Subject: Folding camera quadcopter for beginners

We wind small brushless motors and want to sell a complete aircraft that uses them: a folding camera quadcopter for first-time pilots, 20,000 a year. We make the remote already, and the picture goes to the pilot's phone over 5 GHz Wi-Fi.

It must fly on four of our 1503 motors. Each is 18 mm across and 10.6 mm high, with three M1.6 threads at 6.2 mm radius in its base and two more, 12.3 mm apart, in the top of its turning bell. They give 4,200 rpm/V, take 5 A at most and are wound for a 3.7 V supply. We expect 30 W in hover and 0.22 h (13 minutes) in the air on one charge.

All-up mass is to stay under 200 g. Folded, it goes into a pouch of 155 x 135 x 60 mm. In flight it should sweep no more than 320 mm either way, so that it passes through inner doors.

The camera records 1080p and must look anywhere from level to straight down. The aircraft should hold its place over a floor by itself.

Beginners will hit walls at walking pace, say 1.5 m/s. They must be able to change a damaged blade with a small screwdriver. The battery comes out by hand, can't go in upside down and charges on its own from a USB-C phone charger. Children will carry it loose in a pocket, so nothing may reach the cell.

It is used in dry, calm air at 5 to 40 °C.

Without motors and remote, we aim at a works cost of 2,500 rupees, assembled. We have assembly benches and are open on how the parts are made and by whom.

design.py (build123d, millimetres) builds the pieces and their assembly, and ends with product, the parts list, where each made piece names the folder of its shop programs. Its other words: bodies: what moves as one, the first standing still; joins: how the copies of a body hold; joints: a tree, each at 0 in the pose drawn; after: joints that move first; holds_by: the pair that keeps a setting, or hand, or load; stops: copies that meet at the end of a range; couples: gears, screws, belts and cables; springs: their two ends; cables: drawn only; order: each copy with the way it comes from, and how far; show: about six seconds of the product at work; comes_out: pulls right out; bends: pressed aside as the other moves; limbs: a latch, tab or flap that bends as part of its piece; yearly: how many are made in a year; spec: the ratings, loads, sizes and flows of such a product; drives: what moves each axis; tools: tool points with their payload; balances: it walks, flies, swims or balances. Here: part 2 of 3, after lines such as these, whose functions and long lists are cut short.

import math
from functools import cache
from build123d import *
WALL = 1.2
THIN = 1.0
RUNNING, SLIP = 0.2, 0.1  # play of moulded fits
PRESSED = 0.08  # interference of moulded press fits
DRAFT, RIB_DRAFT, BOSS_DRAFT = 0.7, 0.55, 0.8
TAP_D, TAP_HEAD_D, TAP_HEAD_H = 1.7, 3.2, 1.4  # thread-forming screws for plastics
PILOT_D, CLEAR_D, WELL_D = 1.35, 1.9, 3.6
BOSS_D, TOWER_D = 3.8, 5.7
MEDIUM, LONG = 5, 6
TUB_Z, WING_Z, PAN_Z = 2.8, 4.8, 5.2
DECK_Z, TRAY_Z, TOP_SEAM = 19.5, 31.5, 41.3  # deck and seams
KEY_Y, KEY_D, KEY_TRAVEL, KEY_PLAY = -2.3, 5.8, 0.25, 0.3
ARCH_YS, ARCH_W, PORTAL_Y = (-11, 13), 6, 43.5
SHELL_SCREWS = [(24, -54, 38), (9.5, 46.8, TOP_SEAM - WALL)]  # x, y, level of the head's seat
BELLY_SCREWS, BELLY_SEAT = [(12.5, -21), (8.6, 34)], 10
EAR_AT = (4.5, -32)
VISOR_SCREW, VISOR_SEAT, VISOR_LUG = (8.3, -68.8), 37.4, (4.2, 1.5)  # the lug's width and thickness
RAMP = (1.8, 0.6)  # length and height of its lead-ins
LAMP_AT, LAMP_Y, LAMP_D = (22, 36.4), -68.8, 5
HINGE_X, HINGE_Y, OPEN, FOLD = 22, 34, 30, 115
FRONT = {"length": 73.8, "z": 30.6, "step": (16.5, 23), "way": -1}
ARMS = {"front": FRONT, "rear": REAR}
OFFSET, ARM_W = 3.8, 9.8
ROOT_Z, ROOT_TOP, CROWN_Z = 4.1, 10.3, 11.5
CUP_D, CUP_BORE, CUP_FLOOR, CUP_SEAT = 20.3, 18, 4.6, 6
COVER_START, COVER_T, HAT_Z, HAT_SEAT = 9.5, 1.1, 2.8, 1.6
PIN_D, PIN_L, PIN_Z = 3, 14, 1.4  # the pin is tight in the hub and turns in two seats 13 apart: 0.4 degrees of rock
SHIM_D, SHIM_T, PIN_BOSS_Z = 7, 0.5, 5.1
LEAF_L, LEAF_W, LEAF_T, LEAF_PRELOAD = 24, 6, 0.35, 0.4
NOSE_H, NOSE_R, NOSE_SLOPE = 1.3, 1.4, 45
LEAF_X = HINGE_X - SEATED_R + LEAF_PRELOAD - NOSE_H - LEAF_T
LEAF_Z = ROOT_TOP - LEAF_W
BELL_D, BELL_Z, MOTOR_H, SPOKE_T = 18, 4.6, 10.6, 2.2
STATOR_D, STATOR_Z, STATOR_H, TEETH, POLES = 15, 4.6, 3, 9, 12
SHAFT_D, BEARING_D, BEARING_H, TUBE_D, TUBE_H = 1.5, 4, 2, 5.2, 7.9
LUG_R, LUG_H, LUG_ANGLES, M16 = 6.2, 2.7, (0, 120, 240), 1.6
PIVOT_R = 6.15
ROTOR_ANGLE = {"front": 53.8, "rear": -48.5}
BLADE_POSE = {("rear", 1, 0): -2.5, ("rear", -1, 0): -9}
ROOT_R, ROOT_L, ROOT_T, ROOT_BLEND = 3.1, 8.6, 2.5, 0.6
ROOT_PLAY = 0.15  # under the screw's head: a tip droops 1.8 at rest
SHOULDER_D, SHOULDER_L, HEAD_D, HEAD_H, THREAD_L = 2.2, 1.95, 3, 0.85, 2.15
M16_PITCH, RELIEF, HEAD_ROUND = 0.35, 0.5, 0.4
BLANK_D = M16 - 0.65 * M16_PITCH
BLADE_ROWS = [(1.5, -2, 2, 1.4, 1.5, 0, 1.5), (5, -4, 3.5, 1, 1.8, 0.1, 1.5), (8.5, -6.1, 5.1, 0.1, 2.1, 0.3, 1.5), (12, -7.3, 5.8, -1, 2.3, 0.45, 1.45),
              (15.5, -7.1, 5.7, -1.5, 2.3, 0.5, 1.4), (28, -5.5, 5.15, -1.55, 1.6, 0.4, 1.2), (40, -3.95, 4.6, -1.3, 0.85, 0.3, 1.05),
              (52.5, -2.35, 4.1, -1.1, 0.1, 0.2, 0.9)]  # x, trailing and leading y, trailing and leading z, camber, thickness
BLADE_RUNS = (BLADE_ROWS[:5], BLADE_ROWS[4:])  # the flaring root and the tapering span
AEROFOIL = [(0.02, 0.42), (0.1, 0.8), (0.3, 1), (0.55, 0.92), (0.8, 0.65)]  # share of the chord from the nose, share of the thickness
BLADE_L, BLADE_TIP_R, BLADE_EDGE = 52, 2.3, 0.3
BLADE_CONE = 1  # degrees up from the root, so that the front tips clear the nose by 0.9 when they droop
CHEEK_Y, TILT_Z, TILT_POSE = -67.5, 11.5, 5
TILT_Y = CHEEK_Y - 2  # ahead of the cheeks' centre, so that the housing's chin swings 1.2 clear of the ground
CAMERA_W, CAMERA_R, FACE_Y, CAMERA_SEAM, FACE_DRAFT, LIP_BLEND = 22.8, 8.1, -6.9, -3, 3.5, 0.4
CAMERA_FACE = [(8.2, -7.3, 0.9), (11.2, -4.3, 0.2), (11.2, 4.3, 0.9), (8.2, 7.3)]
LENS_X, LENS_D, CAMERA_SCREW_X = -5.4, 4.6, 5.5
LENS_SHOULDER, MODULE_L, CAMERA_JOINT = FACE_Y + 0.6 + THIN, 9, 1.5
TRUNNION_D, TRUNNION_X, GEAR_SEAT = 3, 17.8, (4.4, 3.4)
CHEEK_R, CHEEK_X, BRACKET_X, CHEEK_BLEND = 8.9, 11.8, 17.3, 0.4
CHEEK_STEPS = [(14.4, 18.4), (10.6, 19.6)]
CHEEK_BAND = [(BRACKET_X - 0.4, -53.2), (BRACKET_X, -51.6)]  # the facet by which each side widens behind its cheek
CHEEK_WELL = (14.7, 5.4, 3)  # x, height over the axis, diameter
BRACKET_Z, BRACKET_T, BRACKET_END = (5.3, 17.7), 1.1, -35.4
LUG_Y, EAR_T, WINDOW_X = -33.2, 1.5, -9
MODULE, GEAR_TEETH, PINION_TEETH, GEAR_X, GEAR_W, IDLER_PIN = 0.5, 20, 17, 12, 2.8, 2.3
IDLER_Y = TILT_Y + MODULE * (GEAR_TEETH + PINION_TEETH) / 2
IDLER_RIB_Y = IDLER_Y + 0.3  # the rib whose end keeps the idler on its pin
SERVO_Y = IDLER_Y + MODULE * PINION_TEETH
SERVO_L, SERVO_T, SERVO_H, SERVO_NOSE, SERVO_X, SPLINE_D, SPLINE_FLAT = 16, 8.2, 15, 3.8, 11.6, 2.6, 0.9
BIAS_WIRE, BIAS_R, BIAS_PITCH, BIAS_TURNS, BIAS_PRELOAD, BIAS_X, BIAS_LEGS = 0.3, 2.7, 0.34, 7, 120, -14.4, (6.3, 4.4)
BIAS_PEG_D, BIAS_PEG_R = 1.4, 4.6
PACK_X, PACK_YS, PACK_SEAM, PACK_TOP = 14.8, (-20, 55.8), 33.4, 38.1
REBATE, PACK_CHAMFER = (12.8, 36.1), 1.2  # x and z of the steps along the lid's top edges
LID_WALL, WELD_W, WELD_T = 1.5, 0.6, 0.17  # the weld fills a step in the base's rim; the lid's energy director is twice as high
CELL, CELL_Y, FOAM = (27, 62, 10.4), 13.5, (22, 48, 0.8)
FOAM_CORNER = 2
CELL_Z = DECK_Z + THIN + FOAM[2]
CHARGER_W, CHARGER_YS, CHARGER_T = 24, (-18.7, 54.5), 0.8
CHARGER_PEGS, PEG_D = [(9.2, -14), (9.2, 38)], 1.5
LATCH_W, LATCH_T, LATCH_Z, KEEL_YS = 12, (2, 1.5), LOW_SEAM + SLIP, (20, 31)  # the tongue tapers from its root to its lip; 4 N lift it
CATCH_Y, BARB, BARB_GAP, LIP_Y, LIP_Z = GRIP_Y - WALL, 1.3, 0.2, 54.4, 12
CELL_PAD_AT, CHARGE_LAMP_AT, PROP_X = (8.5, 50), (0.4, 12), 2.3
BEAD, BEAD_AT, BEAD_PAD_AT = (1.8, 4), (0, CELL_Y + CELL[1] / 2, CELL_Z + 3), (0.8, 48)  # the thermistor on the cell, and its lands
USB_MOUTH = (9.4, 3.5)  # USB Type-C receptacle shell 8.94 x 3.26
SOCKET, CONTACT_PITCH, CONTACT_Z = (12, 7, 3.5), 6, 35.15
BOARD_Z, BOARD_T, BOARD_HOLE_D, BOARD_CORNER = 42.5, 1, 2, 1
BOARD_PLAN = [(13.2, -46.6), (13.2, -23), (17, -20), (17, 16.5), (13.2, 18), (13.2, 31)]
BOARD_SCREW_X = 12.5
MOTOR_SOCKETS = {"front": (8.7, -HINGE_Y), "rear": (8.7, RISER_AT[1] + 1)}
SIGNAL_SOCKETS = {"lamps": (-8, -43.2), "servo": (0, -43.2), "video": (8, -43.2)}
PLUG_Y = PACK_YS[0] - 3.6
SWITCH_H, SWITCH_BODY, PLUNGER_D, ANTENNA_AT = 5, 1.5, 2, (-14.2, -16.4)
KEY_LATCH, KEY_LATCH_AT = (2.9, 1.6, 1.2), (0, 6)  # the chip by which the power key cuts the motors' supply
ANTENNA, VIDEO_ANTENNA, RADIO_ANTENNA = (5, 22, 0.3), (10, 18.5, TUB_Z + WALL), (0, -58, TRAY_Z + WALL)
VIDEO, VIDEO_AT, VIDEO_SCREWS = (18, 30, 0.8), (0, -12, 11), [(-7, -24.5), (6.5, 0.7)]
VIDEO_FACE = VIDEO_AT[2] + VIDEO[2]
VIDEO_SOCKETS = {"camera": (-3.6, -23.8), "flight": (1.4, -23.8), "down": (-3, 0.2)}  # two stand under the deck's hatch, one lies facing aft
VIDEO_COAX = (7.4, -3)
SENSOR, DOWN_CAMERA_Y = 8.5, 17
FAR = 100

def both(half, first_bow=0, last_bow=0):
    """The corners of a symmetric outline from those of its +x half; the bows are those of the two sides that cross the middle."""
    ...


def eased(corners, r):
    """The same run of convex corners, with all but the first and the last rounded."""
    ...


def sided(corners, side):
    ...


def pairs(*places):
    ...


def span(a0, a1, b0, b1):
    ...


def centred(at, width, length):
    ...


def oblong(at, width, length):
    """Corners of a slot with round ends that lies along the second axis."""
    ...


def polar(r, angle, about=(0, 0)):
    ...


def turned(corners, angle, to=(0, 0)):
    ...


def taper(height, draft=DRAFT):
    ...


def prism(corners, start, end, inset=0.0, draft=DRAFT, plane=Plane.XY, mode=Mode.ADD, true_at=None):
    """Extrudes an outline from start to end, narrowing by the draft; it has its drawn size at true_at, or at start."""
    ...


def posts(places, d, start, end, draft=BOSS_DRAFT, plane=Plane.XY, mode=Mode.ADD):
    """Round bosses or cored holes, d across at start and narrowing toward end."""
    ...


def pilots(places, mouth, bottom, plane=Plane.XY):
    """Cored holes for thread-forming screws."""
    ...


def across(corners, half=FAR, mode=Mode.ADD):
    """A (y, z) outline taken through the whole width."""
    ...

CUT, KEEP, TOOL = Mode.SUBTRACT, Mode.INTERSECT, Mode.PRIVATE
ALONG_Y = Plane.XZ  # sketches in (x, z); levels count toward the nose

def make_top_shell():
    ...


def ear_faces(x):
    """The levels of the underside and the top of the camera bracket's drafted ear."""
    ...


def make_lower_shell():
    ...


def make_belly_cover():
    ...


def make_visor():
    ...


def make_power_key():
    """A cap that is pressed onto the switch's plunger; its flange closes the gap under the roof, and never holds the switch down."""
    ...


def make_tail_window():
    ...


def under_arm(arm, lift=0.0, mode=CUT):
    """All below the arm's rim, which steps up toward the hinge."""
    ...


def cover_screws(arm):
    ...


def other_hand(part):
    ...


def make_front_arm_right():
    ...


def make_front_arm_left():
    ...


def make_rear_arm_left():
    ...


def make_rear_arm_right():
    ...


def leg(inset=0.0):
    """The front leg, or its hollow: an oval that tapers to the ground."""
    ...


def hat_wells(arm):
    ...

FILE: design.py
@cache
def arm_cover(which):
    """Closes the channel and the well under the motor."""
    arm = ARMS[which]
    half, cup, screws = ARM_W / 2 - WALL - 0.2, [(arm["length"], 0)], [(x, 0) for x, _ in cover_screws(arm)]
    with BuildPart() as cover:
        prism(span(COVER_START, arm["length"], -half, half), 0, ROOT_Z + 2, draft=0)
        under_arm(arm, COVER_T, KEEP)
        under_arm(arm)
        posts(cup, CUP_BORE - 0.2, 0, CUP_FLOOR)
        posts(cup, CUP_BORE - 2.4, COVER_T, CUP_FLOOR + 1, draft=-BOSS_DRAFT, mode=CUT)
        prism(span(arm["length"] - 12, arm["length"] - 5, -half, half), COVER_T, CUP_FLOOR + 1, inset=-0.1, draft=-DRAFT, mode=CUT)
        posts(screws, TOWER_D, 0.5, HAT_Z, draft=0)
        posts(screws, CLEAR_D, 0, HAT_Z, draft=0, mode=CUT)
        add(hat_wells(arm), mode=CUT)
        if arm is FRONT:
            add(leg())
            add(leg(THIN), mode=CUT)
    return cover.part


def make_front_leg():
    return arm_cover("front")


def make_rear_arm_cover():
    return arm_cover("rear")


NOSE_BEND = NOSE_R + LEAF_T / 2
NOSE_PEAK = NOSE_H + NOSE_BEND * (1 / math.cos(math.radians(NOSE_SLOPE)) - 1)  # where its flanks would meet
NOSE_FOOT = NOSE_PEAK / math.tan(math.radians(NOSE_SLOPE))


@cache
def make_detent_spring():
    """Drawn free, so that its nose stands in the hub by the preload."""
    with BuildPart() as leaf:
        with BuildSketch(Plane.YZ):
            line = [(-LEAF_L / 2, 0), (-NOSE_FOOT, 0), (0, NOSE_PEAK), (NOSE_FOOT, 0), (LEAF_L / 2, 0)]
            with BuildLine():
                FilletPolyline(*[(y, z + LEAF_T / 2) for y, z in line], radius=NOSE_BEND)
            trace(line_width=LEAF_T)
        extrude(amount=LEAF_W / 2, both=True)
    return leaf.part


# ================================================================ rotors
def on_camber(row, share, lift=0.0):
    """A point of a section's camber line, at a share of the chord from the nose."""
    x, y0, y1, z0, z1, camber, _ = row
    return Vector(x, y1 + (y0 - y1) * share, z1 + (z0 - z1) * share + 4 * camber * share * (1 - share) + taper(x - BLADE_ROWS[0][0], BLADE_CONE) + lift)


def blade_section(row):
    """An aerofoil with a round nose and a thin trailing edge."""
    halves = [(share, part * row[-1] / 2) for share, part in AEROFOIL] + [(1, BLADE_EDGE / 2)]
    run = [*halves[::-1], (0, 0), *((share, -half) for share, half in halves)]
    skin = Edge.make_spline([on_camber(row, *point) for point in run], parameters=[1 - math.copysign(math.sqrt(share), half) for share, half in run])
    return Face(Wire([skin, Edge.make_line(skin @ 1, skin @ 0)]))


@cache
def make_blade_ccw():
    """The pivot is the origin, on the bell's top; the leading edge lies toward +y."""
    _, y0, y1, *_ = BLADE_ROWS[-1]
    with BuildPart() as blade:
        for rows in BLADE_RUNS:
            loft([blade_section(row) for row in rows])
        prism(eased([(0, y0 - 8), (BLADE_L, y0 - 0.1), (BLADE_L, y1 + 0.1), (0, y1 + 3.2)], BLADE_TIP_R), -5, 5, draft=0, mode=KEEP)
        with BuildSketch(Plane.XY.offset(ROOT_PLAY / 2)):
            Ellipse(ROOT_L, ROOT_R)
            split(bisect_by=Plane.YZ)
            Circle(ROOT_R)
        root = extrude(amount=ROOT_T, mode=TOOL)
        add(root.fillet(ROOT_BLEND, root.edges().group_by(Axis.Z)[-1]))
        posts([(0, 0)], SHOULDER_D + SLIP, -1, 4, draft=0, mode=CUT)
        posts([(0, 0)], HEAD_D + RUNNING + 0.1, SHOULDER_L - ROOT_PLAY / 2, 4, draft=0, mode=CUT)
    return blade.part


def make_blade_cw():
    return other_hand(make_blade_ccw())


def cross(length, width):
    return [p for k in range(4) for p in turned([(length / 2, -width / 2), (length / 2, width / 2), (width / 2, width / 2)], 90 * k)]


RECESS_CROSS, RECESS_FLOOR = cross(1.8, 0.5), SHOULDER_L + HEAD_H - 0.6


@cache
def make_blade_screw():
    """M1.6 shoulder screw; the shoulder seats on the bell, at z = 0."""
    with BuildPart() as screw:
        with BuildSketch(Plane.XZ) as profile:
            Polygon((0, -THREAD_L), (M16 / 2, -THREAD_L), (M16 / 2, -M16_PITCH), (BLANK_D / 2, -M16_PITCH), (BLANK_D / 2, 0),
                    (SHOULDER_D / 2, 0), (SHOULDER_D / 2, SHOULDER_L), (HEAD_D / 2, SHOULDER_L), (HEAD_D / 2, SHOULDER_L + HEAD_H),
                    (0, SHOULDER_L + HEAD_H), align=None)
            fillet(profile.vertices().group_by(Axis.Y)[-1].sort_by(Axis.X)[-1], HEAD_ROUND)
        revolve(axis=Axis.Z)
        prism(RECESS_CROSS, RECESS_FLOOR, 4, draft=0, mode=CUT)
    return screw.part


# ================================================================ bought: the motor
def make_motor_base():
    with BuildPart() as base:
        with BuildSketch():
            Circle(3.8)
            with PolarLocations(LUG_R / 2, len(LUG_ANGLES)):
                SlotCenterToCenter(LUG_R, 3.4)
        extrude(amount=LUG_H)
        posts([(0, 0)], TUBE_D, -1, TUBE_H, draft=0)
        posts([(0, 0)], BEARING_D - 0.8, -1, TUBE_H, draft=0, mode=CUT)
        posts([(0, 0)], BEARING_D, -1, BEARING_H, draft=0, mode=CUT)
        posts([(0, 0)], BEARING_D, TUBE_H - BEARING_H, TUBE_H, draft=0, mode=CUT)
        posts([polar(LUG_R, a) for a in LUG_ANGLES], M16, 0, LUG_H, draft=0, mode=CUT)
    return base.part


def make_motor_stator():
    with BuildPart() as stator:
        with BuildSketch(Plane.XY.offset(STATOR_Z)):
            Circle(STATOR_D / 2)
            Circle(STATOR_D / 2 - 0.6, mode=CUT)
            with PolarLocations(STATOR_D / 2, TEETH, 180 / TEETH):
                Rectangle(2, 1.1, mode=CUT)
            with PolarLocations(5, TEETH):
                Rectangle(4.2, 1.2)
            Circle(3.4)
            Circle(TUBE_D / 2, mode=CUT)
        extrude(amount=STATOR_H)
    return stator.part


def make_motor_winding():
    """Nine coils, joined underneath by their star point."""
    with BuildPart() as winding:
        for k in range(TEETH):
            with BuildSketch(Plane.YZ.rotated((0, 0, 360 * k / TEETH)).offset(3.7)):
                with Locations((0, STATOR_Z + STATOR_H / 2)):
                    RectangleRounded(2.5, STATOR_H + 1, 0.9)
                    Rectangle(1.2, STATOR_H, mode=CUT)
            extrude(amount=3)
        with BuildSketch(Plane.XY.offset(STATOR_Z - 0.95)):
            Circle(4.6)
            Circle(3.9, mode=CUT)
        extrude(amount=0.6)
    return winding.part


def make_motor_bearing():
    """681X, 1.5 x 4 x 2."""
    with BuildPart() as bearing:
        posts([(0, 0)], BEARING_D, 0, BEARING_H, draft=0)
        posts([(0, 0)], SHAFT_D + 0.02, 0, BEARING_H, draft=0, mode=CUT)
    return bearing.part


def make_motor_bell():
    top = MOTOR_H - SPOKE_T
    with BuildPart() as bell:
        posts([(0, 0)], BELL_D, BELL_Z, MOTOR_H, draft=0)
        chamfer(bell.edges().sort_by(Axis.Z)[-1], 0.3)
        posts([(0, 0)], BELL_D - 1, BELL_Z, top, draft=0, mode=CUT)
        with BuildSketch(Plane.XY.offset(top)) as windows:
            Circle(7.4)
            Circle(2.4, mode=CUT)
            Rectangle(BELL_D, 3.2, mode=CUT)
            Rectangle(2.1, BELL_D, mode=CUT)
            fillet(windows.vertices().filter_by(lambda v: math.hypot(v.X, v.Y) > 5), 0.9)
        extrude(amount=SPOKE_T, mode=CUT)
        posts([(0, 0)], 3, TUBE_H + 0.1, top, draft=0)
        posts([(0, 0)], SHAFT_D, TUBE_H, MOTOR_H - 0.3, draft=0, mode=CUT)
        posts(pairs((PIVOT_R, 0)), M16, top, MOTOR_H, draft=0, mode=CUT)
        posts(pairs((PIVOT_R, 0)), M16 + 0.1, MOTOR_H - RELIEF, MOTOR_H, draft=0, mode=CUT)
    return bell.part


def make_motor_magnet():
    with BuildPart() as magnet:
        with BuildSketch(Plane.XY.offset(STATOR_Z)):
            Circle(BELL_D / 2 - 0.5)
            Circle(STATOR_D / 2 + 0.2, mode=CUT)
            Polygon((0, 0), polar(10, -12), polar(10, 12), align=None, mode=KEEP)
        extrude(amount=STATOR_H + 0.2)
    return magnet.part


def make_motor_shaft():
    """With its retaining ring under the lower bearing."""
    with BuildPart() as shaft:
        posts([(0, 0)], SHAFT_D, -0.9, MOTOR_H - 0.3, draft=0)
        posts([(0, 0)], 2.8, -0.6, -0.1, draft=0)
    return shaft.part


# ================================================================ camera
CAMERA_OUTLINE = both(CAMERA_FACE, 0.6, 0.6)


def camera_back_form(inset=0.0):
    """A barrel about the tilt axis, within the housing's outline."""
    r = CAMERA_R - inset
    barrel = across([(CAMERA_SEAM - inset, -r - 0.3), (0, -r, r), (0, r), (CAMERA_SEAM - inset, r + 0.3)], mode=TOOL)
    return barrel & prism(CAMERA_OUTLINE, 6, -10, inset, plane=ALONG_Y, true_at=-CAMERA_SEAM, mode=TOOL)


@cache
def make_camera_front():
    with BuildPart() as front:
        prism(CAMERA_OUTLINE, -CAMERA_SEAM, -FACE_Y, draft=FACE_DRAFT, plane=ALONG_Y)
        fillet(front.edges().group_by(Axis.Y)[0], LIP_BLEND)
        prism(CAMERA_OUTLINE, -FACE_Y, -FACE_Y - 0.6, 1.25, 20, ALONG_Y, CUT)
        prism(CAMERA_OUTLINE, -CAMERA_SEAM, -LENS_SHOULDER, THIN + 0.05, FACE_DRAFT, ALONG_Y, CUT)
        # the lens barrel's seat, two prongs that clock the sensor's square body, the screw's boss and two tongues
        prism([(-10.5, -4.5), (LENS_X, -4.5, 4.5), (LENS_X, 4.5), (-10.5, 4.5)], -FACE_Y - 1, -CAMERA_SEAM, draft=0, plane=ALONG_Y)
        posts([(LENS_X, 0)], 7.1, -CAMERA_SEAM, -LENS_SHOULDER, draft=0, plane=ALONG_Y, mode=CUT)
        posts([(LENS_X, 0)], LENS_D, 0, 12, draft=0, plane=ALONG_Y, mode=CUT)
        body, tip = LENS_SHOULDER + MODULE_L - 4, LENS_SHOULDER + MODULE_L - 1.2
        for z in (1, -1):
            prism(span(LENS_X - 3.2, LENS_X + 3.2, z * SENSOR / 2, z * (SENSOR / 2 + 1.1)), -FACE_Y - 1, -tip, draft=RIB_DRAFT, plane=ALONG_Y, true_at=-body)
            prism(span(LENS_X - 3.3, LENS_X + 3.3, z * 4, z * 6.6), -FACE_Y - 1, -CAMERA_SEAM, draft=0, plane=ALONG_Y)
            prism(span(-2.5, 3, z * 5.5, z * 7.2), -FACE_Y - 1, -CAMERA_SEAM, draft=RIB_DRAFT, plane=ALONG_Y, true_at=-CAMERA_SEAM)
            prism(span(-1, 3, z * 5.5, z * 6.7), -CAMERA_SEAM, -CAMERA_SEAM - 1.5, draft=0, plane=ALONG_Y)
        prism(centred((LENS_X, 0), SENSOR, SENSOR + 0.8), -tip, 0.5 - tip, draft=45, plane=ALONG_Y, mode=CUT)
        posts([(CAMERA_SCREW_X, 0)], BOSS_D + 0.2, -FACE_Y - 1, -CAMERA_JOINT, plane=ALONG_Y)
        pilots([(CAMERA_SCREW_X, 0)], -CAMERA_JOINT, 6.3 - CAMERA_JOINT, ALONG_Y)
    return front.part


def camera_well():
    return posts([(CAMERA_SCREW_X, 0)], WELL_D + 0.2, -10, -CAMERA_JOINT - WALL, plane=ALONG_Y, mode=TOOL)


def camera_lead_way():
    return prism(span(-13, -9, 3.1, 5.1), 5, 0.8, draft=0, plane=ALONG_Y, mode=TOOL)


@cache
def make_camera_back():
    with BuildPart() as back:
        add(camera_back_form())
        add(camera_back_form(THIN + 0.05), mode=CUT)
        # trunnions, the seats of gear and spring, the spring's peg and the screw's tower
        edge = CAMERA_W / 2 - 0.6
        posts([(0, 0)], TRUNNION_D, edge, TRUNNION_X, draft=0, plane=Plane.YZ)
        posts([(0, 0)], TRUNNION_D, -edge, -TRUNNION_X, draft=0, plane=Plane.YZ)
        add(gear_seat(edge, GEAR_X + GEAR_W))
        posts([(0, 0)], GEAR_SEAT[0], -edge, -GEAR_X - GEAR_W, draft=0, plane=Plane.YZ)
        add(posts([(CAMERA_SCREW_X, 0)], TOWER_D + 0.2, -9, -CAMERA_JOINT, plane=ALONG_Y, mode=TOOL) & camera_back_form(THIN / 2))
        posts([(CAMERA_SCREW_X, 0)], CLEAR_D, 1, -10, draft=0, plane=ALONG_Y, mode=CUT)
        posts([(0, -BIAS_PEG_R)], BIAS_PEG_D, -edge + 0.2, -CHEEK_X - 1.1, draft=0, plane=Plane.YZ)
        add([camera_well(), camera_lead_way()], mode=CUT)
    return back.part


def gear_seat(start, end):
    """Round, with two flats."""
    return (posts([(0, 0)], GEAR_SEAT[0], start, end, draft=0, plane=Plane.YZ, mode=TOOL)
            & across(centred((0, 0), GEAR_SEAT[1], 10), mode=TOOL))


BIAS_OFFSET = BIAS_R + (BIAS_WIRE + BIAS_PEG_D) / 2
BIAS_WRAP = 360 * BIAS_TURNS + 270 + TILT_POSE - math.degrees(math.acos(BIAS_OFFSET / BIAS_PEG_R))
BIAS_H = BIAS_PITCH * BIAS_WRAP / 360
# where each leg leaves the coils, and its tip: one lies on the bracket's rib, the other on the camera's peg
BIAS_ROOTS = [Vector(BIAS_R, 0, 0), Vector(*polar(BIAS_R, BIAS_WRAP), BIAS_H)]
BIAS_TIPS = [root + Vector(*polar(leg, angle), way * leg * BIAS_PITCH / (2 * math.pi * BIAS_R))
             for root, leg, angle, way in zip(BIAS_ROOTS, BIAS_LEGS, (-90, BIAS_WRAP + 90), (-1, 1))]


@cache
def make_bias_spring():
    with BuildPart() as spring:
        posts([(0, 0)], 2 * BIAS_R + BIAS_WIRE + 0.02, -BIAS_WIRE / 2, BIAS_H + BIAS_WIRE / 2, draft=0)
        posts([(0, 0)], 2 * BIAS_R - BIAS_WIRE - 0.02, -1, BIAS_H + 1, draft=0, mode=CUT)
        for root, tip in zip(BIAS_ROOTS, BIAS_TIPS):
            with BuildSketch(Plane(root, z_dir=tip - root)):
                Circle(BIAS_WIRE / 2)
            extrude(amount=(tip - root).length)
    return spring.part


def cheek_outline(inset):
    """The side view: a round cheek and the box behind it, with y and z as in the body."""
    low, high, r = BRACKET_Z[0] + inset, BRACKET_Z[1] - inset, CHEEK_R - inset
    y = CHEEK_Y + math.sqrt(r ** 2 - (high - TILT_Z) ** 2) - inset * 0.6
    return [(y, low), (BRACKET_END - inset, low), (BRACKET_END - inset, high), (y, high, y - CHEEK_Y + r)]


@cache
def cheek(side, inset=0.0):
    """A cheek with its stepped discs, or its hollow."""
    (x0, y0), (x1, y1) = CHEEK_BAND
    with BuildPart() as form:
        prism(cheek_outline(inset), side * (CHEEK_X - inset), side * (BRACKET_X - inset), 0, RIB_DRAFT, Plane.YZ, true_at=CHEEK_X)
        prism(sided([(x0 - inset, -FAR), (x0 - inset, y0), (x1 - inset + (x1 - x0), 2 * y1 - y0), (FAR, 2 * y1 - y0), (FAR, -FAR)], side), 0, FAR, draft=0, mode=CUT)
        if not inset:
            fillet(form.edges().filter_by(GeomType.LINE, reverse=True).filter_by(lambda edge: edge.length > CHEEK_R).sort_by(Axis.X)[-(side > 0)], CHEEK_BLEND)
        for d, x in CHEEK_STEPS:
            disc = posts([(CHEEK_Y, TILT_Z)], d - 2 * inset, side * (BRACKET_X - 2), side * (x - inset), draft=2, plane=Plane.YZ, mode=TOOL)
            add(disc if inset else disc.fillet(CHEEK_BLEND, [disc.edges().sort_by(Axis.X)[-(side > 0)]]))
    return form.part


def cheek_well(side):
    x, height, d = CHEEK_WELL
    return posts([(side * x, TILT_Z + height)], d + taper(40, 1), FAR, -CHEEK_Y + 3.5, draft=1, plane=ALONG_Y, mode=TOOL)


def cheek_fittings(side):
    """The trunnion's bearing, and the well in the cheek's rim."""
    outer = CHEEK_STEPS[-1][1]
    mouth = GEAR_X + GEAR_W + 0.15
    add(posts([(TILT_Y, TILT_Z)], TRUNNION_D + 2.4, side * (outer - 0.5), side * mouth, plane=Plane.YZ, mode=TOOL) & cheek(side, BRACKET_T / 2))
    posts([(TILT_Y, TILT_Z)], TRUNNION_D + SLIP, side * GEAR_X, side * (outer - BRACKET_T), draft=0, plane=Plane.YZ, mode=CUT)
    posts([(TILT_Y, TILT_Z)], TRUNNION_D + 0.7, side * mouth, side * (mouth + 0.4), draft=45, plane=Plane.YZ, mode=CUT)
    add(cheek_well(side), mode=CUT)


BOX_Y = TILT_Y + CAMERA_R + 1.2
SERVO_YS = (SERVO_Y - SERVO_NOSE, SERVO_Y - SERVO_NOSE + SERVO_L)


def bracket_room(inset=BRACKET_T):
    box = prism(span(BOX_Y - 4, BRACKET_END, *BRACKET_Z), CHEEK_X + 1, inset - CHEEK_BAND[0][0] + 0.3, inset, RIB_DRAFT, Plane.YZ, TOOL, true_at=CHEEK_X)
    return box + cheek(-1, inset)


def bracket_window():
    return prism(span(SERVO_YS[1] - 0.2, BRACKET_END + 1, TILT_Z - 2.5, TILT_Z + 2.5), -20, WINDOW_X, draft=RIB_DRAFT, plane=Plane.YZ, mode=TOOL)


def before_box():
    """Where the camera swings, in front of the servo's box."""
    return prism([(-CHEEK_X, -FAR), (-CHEEK_X, BOX_Y), (FAR, BOX_Y + taper(FAR + CHEEK_X)), (FAR, -FAR)], -FAR, FAR, draft=0, mode=TOOL)


def ear_slots():
    x, y = EAR_AT
    return [prism(turned(oblong((0, 0), CLEAR_D, CLEAR_D + 20), 90, (side * (x + 10), y)), BRACKET_Z[1] - 2, BRACKET_Z[1] + 1, draft=0, mode=TOOL) for side in (1, -1)]


@cache
def make_camera_bracket():
    """The right cheek and the servo's box."""
    low, high = BRACKET_Z
    with BuildPart() as bracket:
        prism(span(BOX_Y - 1, BRACKET_END, low, high), CHEEK_X, -CHEEK_X - 1, draft=RIB_DRAFT, plane=Plane.YZ)
        add(before_box(), mode=CUT)
        add(cheek(-1))
        add([bracket_room(), bracket_window()], mode=CUT)
        cheek_fittings(-1)
        # the spring's rib, the servo's cradle, the idler's rib, the cover screw's lug and the ear under the deck
        y = TILT_Y + BIAS_R + BIAS_WIRE / 2
        add(prism(span(y, y + WALL, 0, TILT_Z - BIAS_LEGS[0] + 1.5), -FAR, BIAS_X + 0.8, draft=RIB_DRAFT, plane=Plane.YZ, mode=TOOL, true_at=BIAS_X) & cheek(-1, BRACKET_T / 2))
        floor = SERVO_X - SERVO_H
        for way in (1, -1):
            rim, face, stub = (TILT_Z + way * z for z in (high - TILT_Z - 0.8, SERVO_T / 2 + 0.05, 2.4))
            for y, z, end in ((SERVO_YS[0] - 0.05 - WALL, stub, 6), (SERVO_Y, face, 9), (SERVO_YS[1] - 5.2, face, 9), (SERVO_Y + 3.6, stub, floor)):
                prism(span(y, y + WALL, rim, z), 0.5 - CHEEK_BAND[0][0], end, draft=RIB_DRAFT, plane=Plane.YZ, true_at=floor)
        prism(span(SERVO_YS[1] + 0.05, BRACKET_END - 0.5, TILT_Z - WALL / 2, TILT_Z + WALL / 2), WINDOW_X, 6, draft=RIB_DRAFT, plane=Plane.YZ, true_at=floor)
        prism(span(IDLER_RIB_Y, IDLER_RIB_Y + WALL, low + 0.8, TILT_Z), 0.5 - CHEEK_BAND[0][0], CHEEK_X, draft=RIB_DRAFT, plane=Plane.YZ, true_at=floor)
        prism(turned(oblong((0, 0), BOSS_D, 5), 90, (LUG_Y - 0.6, TILT_Z)), CHEEK_X, CHEEK_X - 4.6, plane=Plane.YZ)
        pilots([(LUG_Y, TILT_Z)], CHEEK_X, CHEEK_X - 5, Plane.YZ)
        x, y = EAR_AT
        prism(span(BRACKET_END - 0.7, y + 2.6, high - EAR_T, high), CHEEK_X, -x - 2.2, draft=RIB_DRAFT, plane=Plane.YZ)
        prism(span(x + 2.2, FAR, y, FAR), high - 2, FAR, draft=0, mode=CUT)
        add(ear_slots(), mode=CUT)
    return bracket.part


@cache
def make_gear_cover():
    """The left cheek, which closes the bracket over the gears."""
    with BuildPart() as cover:
        add(cheek(1))
        add(cheek(1, BRACKET_T), mode=CUT)
        cheek_fittings(1)
        # the idler's pin, the servo's presser, two tongues and the screw's lug
        wall = BRACKET_X - BRACKET_T + 0.3
        posts([(IDLER_Y, TILT_Z)], IDLER_PIN, wall, GEAR_X, draft=0, plane=Plane.YZ)
        for y in (IDLER_Y, SERVO_Y):
            add(posts([(y, TILT_Z)], 3.6, BRACKET_X + 1, GEAR_X + GEAR_W + 0.15, draft=0, plane=Plane.YZ, mode=TOOL) & cheek(1, BRACKET_T / 2))
        posts([(SERVO_YS[1] - 3.5, TILT_Z)], 2.2, wall, SERVO_X, plane=Plane.YZ)
        prism(turned(oblong((0, 0), BOSS_D, 5), 90, (LUG_Y - 0.6, TILT_Z)), CHEEK_X, CHEEK_X + WALL, draft=0, plane=Plane.YZ)
        posts([(LUG_Y, TILT_Z)], CLEAR_D, CHEEK_X, 20, draft=0, plane=Plane.YZ, mode=CUT)
        for way in (1, -1):
            inside = BRACKET_Z[1] - TILT_Z - BRACKET_T
            prism(span(SERVO_Y + 5, SERVO_YS[1] - 1, TILT_Z + way * (inside - 1.05), TILT_Z + way * (inside + 0.3)), wall, CHEEK_X, draft=RIB_DRAFT, plane=Plane.YZ, true_at=CHEEK_X)
            prism(span(SERVO_Y + 5, SERVO_YS[1] - 1, TILT_Z + way * (inside - 1.05), TILT_Z + way * (inside - 0.06)), CHEEK_X, CHEEK_X - 2, draft=0, plane=Plane.YZ)
    return cover.part


def gear_outline(teeth, backlash=0.1, pressure=20):
    """Involute teeth, the first on the +x axis."""
    pitch = MODULE * teeth / 2
    base, tip, root = pitch * math.cos(math.radians(pressure)), pitch + MODULE, pitch - 1.25 * MODULE
    roll = lambda r: math.tan(t := math.acos(min(base / r, 1))) - t
    half = lambda r: math.degrees((math.pi * MODULE / 2 - backlash / 2) / (2 * pitch) + roll(pitch) - roll(r))
    edges = []
    for k in range(teeth):
        at = lambda r, way, step=0: polar(r, 360 * (k + step) / teeth + way * half(r))
        edges += [Edge.make_line(at(root, -1), at(base, -1)), Edge.make_three_point_arc(at(base, -1), at(pitch, -1), at(tip, -1)),
                  Edge.make_line(at(tip, -1), at(tip, 1)), Edge.make_three_point_arc(at(tip, 1), at(pitch, 1), at(base, 1)),
                  Edge.make_line(at(base, 1), at(root, 1)), Edge.make_line(at(root, 1), at(root, -1, 1))]
    return Face(Wire(edges))


@cache
def make_tilt_gear():
    """Pressed onto the two flats of its seat; the gear cover keeps it there."""
    with BuildPart() as gear:
        extrude(gear_outline(GEAR_TEETH), GEAR_W, dir=(0, 0, 1))
        with BuildSketch():
            Circle((GEAR_SEAT[0] - PRESSED) / 2)
            Rectangle(GEAR_SEAT[1] - PRESSED, 10, mode=KEEP)
        extrude(amount=GEAR_W, mode=CUT)
    return gear.part


@cache
def make_idler_gear():
    with BuildPart() as gear:
        extrude(gear_outline(PINION_TEETH), GEAR_W, dir=(0, 0, 1))
        Hole((IDLER_PIN + SLIP) / 2)
    return gear.part


def d_section(play=0.0):
    """The servo's output shaft: round with one flat."""
    r, x = (SPLINE_D + play) / 2, SPLINE_FLAT + play / 2
    y = math.sqrt(r * r - x * x)
    return Face(Wire([Edge.make_line((x, -y), (x, y)), Edge.make_three_point_arc((x, y), (-r, 0), (x, -y))]))


@cache
def make_servo_pinion():
    with BuildPart() as gear:
        extrude(gear_outline(PINION_TEETH), GEAR_W, dir=(0, 0, 1))
        extrude(d_section(-PRESSED), GEAR_W, dir=(0, 0, 1), mode=CUT)
    return gear.part

# ================================================================ battery pack
def pack_plan(x=PACK_X):
    return both([(x - 2, PACK_YS[0], 0.58), (x, PACK_YS[0] + 2), (x, PACK_YS[1] - 2, 0.58), (x - 2, PACK_YS[1])])


def pack_tub(inset=0.0):
    """The base's outside or its room, with the lead-in under its nose."""
    y, z = PACK_YS[0] + inset, DECK_Z + inset
    size = PACK_CHAMFER - inset * 0.6
    nose = across([(y - 1, z - 1), (y + 0.13 + size + 1, z - 1), (y - 1, z + size + 1.13)], mode=TOOL)
    return prism(pack_plan(), PACK_SEAM, z, inset, RIB_DRAFT, mode=TOOL) - nose


def latch_gap():
    """The room between the floor and the latch's tongue; a slide forms it from the rear."""
    root, end = KEEL_YS[1], LIP_Y + WALL
    side = [(root, LATCH_Z + LATCH_T[0]), (end, LATCH_Z + LATCH_T[1]), (FAR, LATCH_Z + LATCH_T[1] - taper(FAR - end)), (FAR, DECK_Z + taper(FAR - end, RIB_DRAFT)),
            (root, DECK_Z - taper(end - root, RIB_DRAFT))]
    return across(side, LATCH_W / 2 + 0.2, TOOL)


def keel_room(inset=0.0):
    return prism(span(-LATCH_W / 2, LATCH_W / 2, *KEEL_YS), DECK_Z + THIN + 0.5, LATCH_Z + 1.5 - inset, 1.5 - inset, mode=TOOL)


@cache
def make_pack_base():
    """A closed tub; the latch lies outside it, under the floor."""
    x, (front, root), cell_end = LATCH_W / 2, KEEL_YS, CELL_Y + CELL[1] / 2 + 0.3
    with BuildPart() as base:
        # latch: a tongue on a hollow keel, with a barb and a lip to lift and pull by
        plan = both([(x - 1, front), (x, front + 2), (x, LIP_Y + WALL)])
        prism(plan, DECK_Z + 0.5, LIP_Z, true_at=LATCH_Z)
        face = CATCH_Y - BARB_GAP
        across([(front - 1, LATCH_Z + 1.2), (front + 2, LATCH_Z), (face - 4, LATCH_Z), (face - 0.6, LATCH_Z - BARB), (face - 0.02, LATCH_Z - BARB), (face, LATCH_Z),
                (LIP_Y - 0.1, LATCH_Z), (LIP_Y, LIP_Z - 1), (front - 1, LIP_Z - 1)], mode=CUT)
        add(latch_gap(), mode=CUT)
        add(pack_tub())
        add([pack_tub(THIN), keel_room()], mode=CUT)
        prism(pack_plan(), PACK_SEAM, PACK_SEAM - WELD_T, THIN - WELD_W, 0, mode=CUT)
        # ribs that stop the cell, part its leads and prop the charge board under its socket
        for side in (1, -1):
            for rib in (span(CHARGER_W / 2 - 1.5, PACK_X - THIN + 0.4, cell_end, cell_end + 1), span(PROP_X - 0.5, PROP_X + 0.5, cell_end, PACK_YS[1] - 0.6)):
                prism(sided(rib, side), DECK_Z + 0.5, PACK_SEAM - CHARGER_T, draft=RIB_DRAFT, true_at=PACK_SEAM - CHARGER_T)
    return base.part


def pack_mouths():
    return [prism(centred((0, y), width, 6), PACK_SEAM - 1, PACK_SEAM + height, draft=DRAFT, mode=TOOL)
            for y, (width, height) in ((PACK_YS[0], (SOCKET[0] + 0.3, SOCKET[2] + 0.05)), (PACK_YS[1], USB_MOUTH))]


def pack_cap(inset=0.0):
    """The lid's outside or its room: two tiers, which leave a rebate along each top edge."""
    x, z = REBATE
    ends = prism(span(-x, x, -FAR, FAR), PACK_SEAM, PACK_TOP, inset, RIB_DRAFT, mode=TOOL, true_at=z)
    tier = prism(span(-FAR, FAR, -FAR, FAR), PACK_SEAM, z - inset, draft=0, mode=TOOL)
    return prism(pack_plan(), PACK_SEAM, PACK_TOP - inset, inset, RIB_DRAFT, mode=TOOL) & (ends + tier)


@cache
def make_pack_lid(welded=True):
    """As welded, or as moulded, with the energy director that then melts into the base's step."""
    height, lean = (WELD_T, 0) if welded else (2 * WELD_T - 0.03, math.degrees(math.atan(WELD_W / WELD_T / 4)))
    with BuildPart() as lid:
        prism(pack_plan(), PACK_SEAM, PACK_SEAM - height, THIN - WELD_W, lean)
        prism(pack_plan(), PACK_SEAM, PACK_SEAM - height, THIN, -lean, mode=CUT)
        add(pack_cap())
        add([pack_cap(THIN) & prism(pack_plan(), PACK_SEAM, PACK_TOP, LID_WALL, RIB_DRAFT, mode=TOOL), *pack_mouths()], mode=CUT)
        # the nose's lead-in, cut back over the socket, where it would be a feather edge
        across([(PACK_YS[0] - RAMP[0], PACK_TOP - 2 * RAMP[1]), (PACK_YS[0] + 2 * RAMP[0], PACK_TOP + RAMP[1]), (PACK_YS[0] - RAMP[0], PACK_TOP + RAMP[1])], mode=CUT)
        prism(centred((0, PACK_YS[0]), SOCKET[0] + 0.4, 2 * WALL), PACK_SEAM + SOCKET[2] + 0.05, PACK_TOP, draft=-DRAFT, mode=CUT)
        posts([CHARGE_LAMP_AT], 1.2, PACK_SEAM, PACK_TOP, draft=0, mode=CUT)
        posts(pairs(*CHARGER_PEGS), 2.8, PACK_TOP - 0.5, PACK_SEAM)
        posts(pairs(*CHARGER_PEGS), PEG_D, PACK_SEAM, PACK_SEAM - CHARGER_T + 0.1, draft=0)
        for side in (1, -1):  # tongues that find the base's wall
            for y in (-4, 30):
                prism(sided(span(PACK_X - THIN - 1.25, PACK_X - THIN + 0.3, y, y + 10), side), REBATE[1] - 0.5, PACK_SEAM, draft=RIB_DRAFT, true_at=PACK_SEAM)
                prism(sided(span(PACK_X - THIN - 1.25, PACK_X - THIN - 0.05, y, y + 10), side), PACK_SEAM, PACK_SEAM - 1.2, draft=0)
    return lid.part


@cache
def make_cell_pad():
    with BuildPart() as pad:
        with BuildSketch():
            RectangleRounded(*FOAM[:2], FOAM_CORNER)
        extrude(amount=FOAM[2])
    return pad.part


def board_blank(corners, holes, d, thickness):
    with BuildPart() as board:
        with BuildSketch() as plan:
            Polygon(*[c[:2] for c in corners], align=None)
            fillet(plan.vertices(), BOARD_CORNER)
            with Locations(*holes):
                Circle(d / 2, mode=CUT)
        extrude(amount=thickness)
    return board.part


BOARD_HOLES = pairs(*((BOARD_SCREW_X, y) for y in ARCH_YS))
CHARGER_PLAN = span(-CHARGER_W / 2, CHARGER_W / 2, *CHARGER_YS)


def make_flight_board():
    return board_blank(both(BOARD_PLAN), BOARD_HOLES, BOARD_HOLE_D, BOARD_T)


def make_charge_board():
    return board_blank(CHARGER_PLAN, pairs(*CHARGER_PEGS), PEG_D + 0.1, CHARGER_T)


def make_cell():
    with BuildPart() as cell:
        Box(*CELL, align=(Align.CENTER, Align.CENTER, Align.MIN))
        fillet(cell.edges().filter_by(Axis.Y), 2)
    return cell.part


def make_tapping_screw(length):
    with BuildPart() as screw:
        with BuildSketch(Plane.XZ):
            Polygon((0, -length), (0.15, -length), (TAP_D / 2, 1.36 - length), (TAP_D / 2, 0), (TAP_HEAD_D / 2, 0), (TAP_HEAD_D / 2, 0.8),
                    (1.1, TAP_HEAD_H), (0, TAP_HEAD_H), align=None)
        revolve(axis=Axis.Z)
        prism(RECESS_CROSS, TAP_HEAD_H - 0.7, 2, draft=0, mode=CUT)
    return screw.part


def make_motor_screw():
    with BuildPart() as screw:
        with BuildSketch(Plane.XZ):
            Polygon((0, -4), (0.6, -4), (M16 / 2, -3.8), (M16 / 2, 0), (1.6, 0), (1.6, 0.6), (1, 1.3), (0, 1.3), align=None)
        revolve(axis=Axis.Z)
        prism(RECESS_CROSS, 0.6, 2, draft=0, mode=CUT)
    return screw.part


def make_hinge_pin():
    with BuildPart() as pin:
        Cylinder(PIN_D / 2, PIN_L, align=(Align.CENTER, Align.CENTER, Align.MIN))
        chamfer(pin.edges().filter_by(GeomType.CIRCLE), 0.3)
    return pin.part


def make_hinge_shim():
    """Its bore grips the pin."""
    with BuildPart() as shim:
        Cylinder(SHIM_D / 2, SHIM_T, align=(Align.CENTER, Align.CENTER, Align.MIN))
        Hole((PIN_D - PRESSED) / 2)
    return shim.part


def make_lamp():
    with BuildPart() as lamp:
        Cylinder(LAMP_D / 2, 8.6, align=(Align.CENTER, Align.CENTER, Align.MIN))
        fillet(lamp.edges().sort_by(Axis.Z)[-1], 2.35)
        posts([(0, 0)], 5.8, 0, 1, draft=0)
        Box(3, 0.5, 4, align=(Align.CENTER, Align.CENTER, Align.MAX))
    return lamp.part


def make_camera_module():
    """Sensor board and M7 lens; it looks along +z from the barrel's shoulder."""
    with BuildPart() as module:
        prism(centred((0, 0), SENSOR, SENSOR), -MODULE_L, -5, draft=0)
        posts([(0, 0)], 7, -5, 0, draft=0)
        posts([(0, 0)], LENS_D - 0.2, 0, 0.3, draft=0)
    return module.part


def make_camera_lens():
    with BuildPart() as lens:
        posts([(0, 0)], LENS_D - 0.2, 0.3, 0.8, draft=0)
        fillet(lens.edges().sort_by(Axis.Z)[-1], 0.4)
    return lens.part


def make_down_camera():
    with BuildPart() as module:
        prism(centred((0, 0), SENSOR, SENSOR), 0, 5.5, draft=0)
        posts([(0, 0)], LENS_D, 0, -0.9, draft=0)
    return module.part


def video_header_at(use):
    """In the video module's own frame."""
    x, y = VIDEO_SOCKETS[use]
    return Location((x, y, VIDEO[2]), (0, 0, 90)) if use == "down" else Location((x + SIGNAL_HEADER[2] / 2, y, VIDEO[2] - SIGNAL_HEADER[1][0]), (0, -90, 0))


def make_video_module():
    """With its shield, three JST SH sockets and a U.FL socket."""
    width, length, thickness = VIDEO
    with BuildPart() as module:
        prism(centred(VIDEO_AT, width, length), 0, thickness, draft=0)
        prism(centred(VIDEO_AT, 14, 15), thickness, thickness + 2, draft=0)
        add([video_header_at(use) * make_header(*SIGNAL_HEADER) for use in VIDEO_SOCKETS])
        add(Pos(*VIDEO_COAX, thickness) * make_coax_socket())
        posts(VIDEO_SCREWS, CLEAR_D, 0, thickness, draft=0, mode=CUT)
    return module.part


def make_coax_socket():
    """U.FL."""
    with BuildPart() as socket:
        prism(centred((0, 0), 2.6, 2.6), 0, 0.35, draft=0)
        posts([(0, 0)], 2, 0.35, 1.25, draft=0)
    return socket.part


def make_coax_plug():
    """U.FL; it stands as mated, with its cable toward +x."""
    with BuildPart() as plug:
        posts([(0, 0)], 2.7, 0.35, 1.9, draft=0)
        prism(span(0, COAX_TAIL, -0.7, 0.7), 0.8, 1.9, draft=0)
        posts([(0, 0)], 2, 0.35, 1.25, draft=0, mode=CUT)
    return plug.part


def make_antenna():
    with BuildPart() as antenna:
        Box(*ANTENNA, align=(Align.CENTER, Align.CENTER, Align.MIN))
    return antenna.part


def make_servo():
    """The output shaft stands on the origin, along +z."""
    with BuildPart() as case:
        prism(span(-SERVO_NOSE, SERVO_L - SERVO_NOSE, -SERVO_T / 2, SERVO_T / 2), -SERVO_H, 0, draft=0)
        fillet(case.edges().filter_by(Axis.Z), 0.6)
        posts([(0, 0)], SPLINE_D + 0.1, 0, -3, draft=0, mode=CUT)
    return case.part


def make_servo_output():
    with BuildPart() as shaft:
        posts([(0, 0)], SPLINE_D, -2.95, GEAR_X - SERVO_X, draft=0)
        extrude(d_section(), GEAR_X - SERVO_X + GEAR_W, dir=(0, 0, 1))
    return shaft.part


def make_header(width, depth, height):
    """A side-entry header with its mouth toward +x."""
    with BuildPart() as header:
        prism(span(depth[0], depth[1], -width / 2, width / 2), 0, height, draft=0)
        prism(span(depth[1] - 3, depth[1], 0.8 - width / 2, width / 2 - 0.8), 0.3, height - 0.3, draft=0, mode=CUT)
    return header.part


def make_plug(width, depth, height):
    with BuildPart() as plug:
        prism(span(depth[1] - 3, depth[1] + 1.5, 0.8 - width / 2, width / 2 - 0.8), 0.3, height - 0.3, draft=0)
        prism(span(depth[1] + 0.7, depth[1] + 1.5, 0.2 - width / 2, width / 2 - 0.2), 0.3, height - 0.3, draft=0)
    return plug.part


MOTOR_HEADER, MOTOR_PITCH = (10, (-3.5, 4.2), 2), 2  # Molex Pico-Lock 2.0, 3 ways
SIGNAL_HEADER = (6, (-1.7, 2.6), 2.9)  # JST SH, 4 ways
COAX_TAIL = 3


def make_battery_plug():
    """Hangs under the flight board; its two blades point aft."""
    with BuildPart() as plug:
        prism(centred((0, PLUG_Y), SOCKET[0], 6.4), PACK_SEAM - 0.5, BOARD_Z, draft=0)
        for x in (CONTACT_PITCH / 2, -CONTACT_PITCH / 2):
            prism(span(x - 0.4, x + 0.4, PLUG_Y, PACK_YS[0] + 5), CONTACT_Z - 1.1, CONTACT_Z + 1.1, draft=0)
    return plug.part


def make_pack_socket():
    width, depth, height = SOCKET
    with BuildPart() as socket:
        prism(span(-width / 2, width / 2, PACK_YS[0], PACK_YS[0] + depth), PACK_SEAM, PACK_SEAM + height, draft=0)
        for x in (CONTACT_PITCH / 2, -CONTACT_PITCH / 2):
            prism(span(x - 0.42, x + 0.42, PACK_YS[0], PACK_YS[0] + 5.5), CONTACT_Z - 1.25, CONTACT_Z + 1.25, draft=0, mode=CUT)
    return socket.part


def make_power_switch():
    with BuildPart() as switch:
        prism(centred((0, 0), 5.2, 5.2), 0, SWITCH_BODY, draft=0)
        posts([(0, 0)], PLUNGER_D + 1.1, SWITCH_BODY - 0.7 - KEY_TRAVEL, SWITCH_BODY - 0.3, draft=0, mode=CUT)
        posts([(0, 0)], PLUNGER_D + 0.1, SWITCH_BODY - 0.3, SWITCH_BODY, draft=0, mode=CUT)
    return switch.part


def make_switch_plunger():
    with BuildPart() as plunger:
        posts([(0, 0)], PLUNGER_D + 1, SWITCH_BODY - 0.7, SWITCH_BODY - 0.3, draft=0)
        posts([(0, 0)], PLUNGER_D, SWITCH_BODY - 0.3, SWITCH_H, draft=0)
    return plunger.part


def make_key_latch():
    """SOT-23-6."""
    with BuildPart() as latch:
        prism(centred((0, 0), *KEY_LATCH[:2]), 0, KEY_LATCH[2], draft=0)
    return latch.part


def make_thermistor():
    """An epoxy bead that lies against the cell's end, along +z."""
    with BuildPart() as bead:
        prism(span(-BEAD[0] / 2, BEAD[0] / 2, 0, BEAD[0]), 0, BEAD[1], draft=0)
        fillet(bead.edges().filter_by(Axis.Z), 0.5)
    return bead.part


# ================================================================ places
CORNERS = [(which, side) for which in ARMS for side in (1, -1)]  # front left, front right, rear left, rear right


def corner_name(which, side):
    return f"{which} {'left' if side > 0 else 'right'}"


def hand(which, side):
    """1 where the rotor turns anticlockwise from above, and the arm is drawn as arm_body gives it."""
    return side * ARMS[which]["way"]


def arm_at(which, side):
    arm = ARMS[which]
    angle = arm["way"] * OPEN
    return Location((side * HINGE_X, arm["way"] * HINGE_Y, arm["z"]), (0, 0, angle if side > 0 else 180 - angle))


def on_arm(which, side, x, y=OFFSET, z=0.0):
    return arm_at(which, side) * Location((x, y * hand(which, side), z))


def motor_at(which, side):
    return on_arm(which, side, ARMS[which]["length"], z=CUP_SEAT)


def rotor_at(which, side):
    return Location(motor_at(which, side).position, (0, 0, 90 + side * (ROTOR_ANGLE[which] - 90)))


def blade_at(which, side, k):
    return rotor_at(which, side) * Rot(0, 0, 180 * k) * Location((PIVOT_R, 0, MOTOR_H), (0, 0, hand(which, side) * BLADE_POSE.get((which, side, k), 0)))


def hinge_at(which, side, z):
    return Pos(arm_at(which, side).position + Vector(0, 0, z))


def leaf_at(which, side):
    arm = ARMS[which]
    return Location((side * LEAF_X, arm["way"] * HINGE_Y, arm["z"] + LEAF_Z + LEAF_W / 2), (0, side * 90, 0))


def motor_header_at(which, side):
    x, y = MOTOR_SOCKETS[which]
    return Location((side * x, y, BOARD_Z + BOARD_T), (0, 0, 90 - 90 * side))


def signal_header_at(use):
    return Location((*SIGNAL_SOCKETS[use], BOARD_Z + BOARD_T), (0, 0, -90))


def gear_at(y, turn):
    return Plane.YZ.location * Location((y, TILT_Z, GEAR_X), (0, 0, turn))


UPWARD, FORWARD = Rot(180, 0, 0), Rot(90, 0, 0)  # a screw that goes in from below; a piece whose +z looks at the nose
CAMERA = Location((0, TILT_Y, TILT_Z), (TILT_POSE, 0, 0))
LENS = CAMERA * Pos(LENS_X, LENS_SHOULDER, 0) * FORWARD
SERVO = Plane.YZ.location * Pos(SERVO_Y, TILT_Z, SERVO_X)
GEAR_RATIO = GEAR_TEETH / PINION_TEETH
IDLER_TURN = -TILT_POSE * GEAR_RATIO
PINION_TURN = TILT_POSE * GEAR_RATIO
SWITCH = Pos(0, KEY_Y, BOARD_Z + BOARD_T)
VIDEO_BOARD = Pos(0, 0, VIDEO_AT[2])
VIDEO_PLUGS = {use: VIDEO_BOARD * video_header_at(use) for use in VIDEO_SOCKETS}
COAX_PLUGS = [Location((*ANTENNA_AT, BOARD_Z + BOARD_T), (0, 0, -75)), Location((*VIDEO_COAX, VIDEO_FACE), (0, 0, 35))]
BIAS = Plane.YZ.location * Pos(TILT_Y, TILT_Z, BIAS_X)
BLADES = [(which, side, k) for which, side in CORNERS for k in (0, 1)]

if __name__ == "__main__":
    medium, long = make_tapping_screw(MEDIUM), make_tapping_screw(LONG)
    base, stator, winding, bearing = make_motor_base(), make_motor_stator(), make_motor_winding(), make_motor_bearing()
    bell, magnet, shaft, motor_screw = make_motor_bell(), make_motor_magnet(), make_motor_shaft(), make_motor_screw()
    blades = {1: make_blade_ccw(), -1: make_blade_cw()}
    pin, shim, lamp, coax_plug = make_hinge_pin(), make_hinge_shim(), make_lamp(), make_coax_plug()
    motor_header, motor_plug = make_header(*MOTOR_HEADER), make_plug(*MOTOR_HEADER)
    signal_header, signal_plug = make_header(*SIGNAL_HEADER), make_plug(*SIGNAL_HEADER)
    assembly = Compound(children=[
        Location() * make_lower_shell(),  # Lower shell-1
        Location() * make_top_shell(),  # Top shell-1
        Location() * make_belly_cover(),  # Belly cover-1
        Location() * make_visor(),  # Visor-1
        Location() * make_tail_window(),  # Tail window-1
        Pos(0, KEY_Y) * make_power_key(),  # Power key-1
        *[Pos(x, LAMP_Y, z) * FORWARD * lamp for x, z in pairs(LAMP_AT)],  # Headlamp
        *[Pos(x, y, VISOR_SEAT + VISOR_LUG[1]) * medium for x, y in pairs(VISOR_SCREW)],  # Visor screw
        *[Pos(side * x, y, seat) * UPWARD * medium for x, y, seat in SHELL_SCREWS for side in (1, -1)],  # Shell screw
        *[Pos(x, y, BELLY_SEAT) * UPWARD * long for x, y in pairs(*BELLY_SCREWS)],  # Belly screw
        arm_at("front", 1) * make_front_arm_left(),  # Front arm left-1
        arm_at("front", -1) * make_front_arm_right(),  # Front arm right-1
        arm_at("rear", 1) * make_rear_arm_left(),  # Rear arm left-1
        arm_at("rear", -1) * make_rear_arm_right(),  # Rear arm right-1
        *[on_arm("front", side, 0) * make_front_leg() for side in (1, -1)],  # Front leg
        *[on_arm("rear", side, 0) * make_rear_arm_cover() for side in (1, -1)],  # Rear arm cover
        *[on_arm(*c, x, y, HAT_SEAT) * UPWARD * medium for c in CORNERS for x, y in cover_screws(ARMS[c[0]])],  # Arm screw
        *[hinge_at(*c, PIN_Z) * pin for c in CORNERS],  # Hinge pin
        *[hinge_at(*c, ROOT_TOP) * shim for c in CORNERS],  # Hinge shim
        *[leaf_at(*c) * make_detent_spring() for c in CORNERS],  # Detent spring
        *[motor_at(*c) * base for c in CORNERS],  # Motor base
        *[motor_at(*c) * stator for c in CORNERS],  # Motor stator
        *[motor_at(*c) * winding for c in CORNERS],  # Motor winding
        *[motor_at(*c) * Pos(0, 0, z) * bearing for c in CORNERS for z in (0, TUBE_H - BEARING_H)],  # Motor bearing
        *[rotor_at(*c) * bell for c in CORNERS],  # Motor bell
        *[rotor_at(*c) * shaft for c in CORNERS],  # Motor shaft
        *[rotor_at(*c) * Rot(0, 0, 360 * k / POLES) * magnet for c in CORNERS for k in range(POLES)],  # Motor magnet
        *[motor_at(*c) * Pos(*polar(LUG_R, a), CUP_FLOOR - CUP_SEAT) * UPWARD * motor_screw for c in CORNERS for a in LUG_ANGLES],  # Motor screw
        *[blade_at(*b) * blades[1] for b in BLADES if hand(*b[:2]) > 0],  # Blade CCW
        *[blade_at(*b) * blades[-1] for b in BLADES if hand(*b[:2]) < 0],  # Blade CW
        *[blade_at(*b) * make_blade_screw() for b in BLADES],  # Blade screw
        Location() * make_camera_bracket(),  # Camera bracket-1
        Location() * make_gear_cover(),  # Gear cover-1
        Plane.YZ.location * Pos(LUG_Y, TILT_Z, CHEEK_X + WALL) * medium,  # Gear cover screw-1
        *[Pos(x, y, ear_faces(x)[0]) * UPWARD * medium for x, y in pairs(EAR_AT)],  # Bracket screw
        CAMERA * make_camera_front(),  # Camera front-1
        CAMERA * make_camera_back(),  # Camera back-1
        CAMERA * Pos(CAMERA_SCREW_X, CAMERA_JOINT + WALL, 0) * FORWARD * UPWARD * long,  # Camera screw-1
        LENS * make_camera_module(),  # Camera module-1
        LENS * make_camera_lens(),  # Camera lens-1
        BIAS * make_bias_spring(),  # Bias spring-1
        gear_at(TILT_Y, TILT_POSE) * make_tilt_gear(),  # Tilt gear-1
        gear_at(IDLER_Y, IDLER_TURN) * make_idler_gear(),  # Idler gear-1
        gear_at(SERVO_Y, PINION_TURN) * make_servo_pinion(),  # Servo pinion-1
        SERVO * make_servo(),  # Servo-1
        SERVO * Rot(0, 0, PINION_TURN) * make_servo_output(),  # Servo output-1
        Pos(0, 0, BOARD_Z) * make_flight_board(),  # Flight board-1
        *[Pos(x, y, BOARD_Z + BOARD_T) * medium for x, y in BOARD_HOLES],  # Board screw
        *[motor_header_at(*c) * motor_header for c in CORNERS],  # Motor header
        *[motor_header_at(*c) * motor_plug for c in CORNERS],  # Motor plug
        *[signal_header_at(use) * signal_header for use in SIGNAL_SOCKETS],  # Signal header
        *[place * signal_plug for place in (*map(signal_header_at, SIGNAL_SOCKETS), *VIDEO_PLUGS.values())],  # Signal plug
        SWITCH * make_power_switch(),  # Power switch-1
        SWITCH * make_switch_plunger(),  # Switch plunger-1
        Pos(*KEY_LATCH_AT, BOARD_Z + BOARD_T) * make_key_latch(),  # Key latch-1
        Location() * make_battery_plug(),  # Battery plug-1
        Pos(*ANTENNA_AT, BOARD_Z + BOARD_T) * make_coax_socket(),  # Antenna socket-1
        *[place * coax_plug for place in COAX_PLUGS],  # Antenna plug
        VIDEO_BOARD * make_video_module(),  # Video module-1
        *[Pos(x, y, VIDEO_FACE) * medium for x, y in VIDEO_SCREWS],  # Video screw
        Pos(0, DOWN_CAMERA_Y, TUB_Z + WALL) * make_down_camera(),  # Downward camera-1
        *[place * make_antenna() for place in (Location(RADIO_ANTENNA, (0, 0, 90)), Location(VIDEO_ANTENNA))],  # Antenna
        Location() * make_pack_base(),  # Pack base-1
        Location() * make_pack_lid(),  # Pack lid-1
        Pos(0, CELL_Y, CELL_Z) * make_cell(),  # Cell-1
        *[Pos(0, CELL_Y - 5, z) * make_cell_pad() for z in (CELL_Z - FOAM[2], CELL_Z + CELL[2])],  # Cell pad
        Pos(*BEAD_AT) * make_thermistor(),  # Thermistor-1
        Pos(0, 0, PACK_SEAM - CHARGER_T) * make_charge_board(),  # Charge board-1
        Location() * make_pack_socket(),  # Pack socket-1
    ])


# ================================================================ the product
def made(name, material="ABS", finish="#353537 plastic", **more):
    return {name: {"folder": name.lower().replace(" ", "_"), "material": material, "finish": finish, **more}}


def bought(name, what, material=None, finish=None, grams=None, **more):
    given = {"bought": what, "material": material, "finish": finish, "grams": grams, **more}
    return {name: {key: value for key, value in given.items() if value is not None}}


def tapped(places, z0, z1):
    return [{"male": False, "d": M16, "pitch": M16_PITCH, "from": [x, y, z0], "to": [x, y, z1]} for x, y in places]


MOTOR = "brushless outrunner motor 1503, 4200 rpm/V, 3.7 V, 5 A peak, 9 slots, 12 poles"
SERVO_UNIT = "2 g digital servo, coreless motor, 200:1 spur gears, potentiometer, 160 degrees, 18 mN m, 3.7 V"
CAMERA_UNIT = "1080p USB camera module with 120 degree M7 lens, 3.3 V, on a four-core lead"
SWITCH_UNIT = "tactile switch 5.2 x 5.2 x 5, 1.6 N"
MOTOR_LINK = "Molex Pico-Lock 2.0 mm connector, 3 ways, 5.5 A on 24 AWG"
SIGNAL_LINK = "JST SH 1.0 mm connector, 4 ways, 1 A"
COAX_LINK = "U.FL coaxial connector, 50 ohm"
SCREWS = {"Visor": MEDIUM, "Shell": MEDIUM, "Belly": LONG, "Arm": MEDIUM, "Gear cover": MEDIUM, "Bracket": MEDIUM, "Camera": LONG, "Board": MEDIUM, "Video": MEDIUM}
PIECES = [
    *map(made, ("Lower shell", "Top shell", "Belly cover", "Power key", "Front arm left", "Front arm right", "Rear arm left", "Rear arm right",
                "Front leg", "Rear arm cover", "Camera bracket", "Gear cover", "Camera front", "Camera back", "Pack base", "Pack lid")),
    made("Visor", "PC", "#55585c plastic"),
    made("Tail window", "PC", "#4c4c4e plastic"),
    *(made(name, "PA6", "#3a3a3c plastic") for name in ("Blade CCW", "Blade CW")),  # unfilled, so that it fills the trailing edge; the eye bears 7 MPa at full speed
    made("Tilt gear", "acetal (POM)", "black plastic"),
    made("Idler gear", "PA6", "#e8e2cf plastic"),
    made("Servo pinion", "acetal (POM)", "white plastic"),
    made("Blade screw", "cold-heading steel C10C", "nickel", threads=[{"male": True, "d": M16, "pitch": M16_PITCH, "from": [0, 0, -M16_PITCH], "to": [0, 0, -THREAD_L]}]),  # with a dry nylon patch; tightened to 50 mN m
    made("Detent spring", "stainless spring steel 301", "stainless steel", flexible=True),
    made("Bias spring", "stainless spring steel 301", "stainless steel", flexible=True),
    made("Cell pad", "foam", "black foam"),
    made("Flight board", "FR4", "green plastic"),
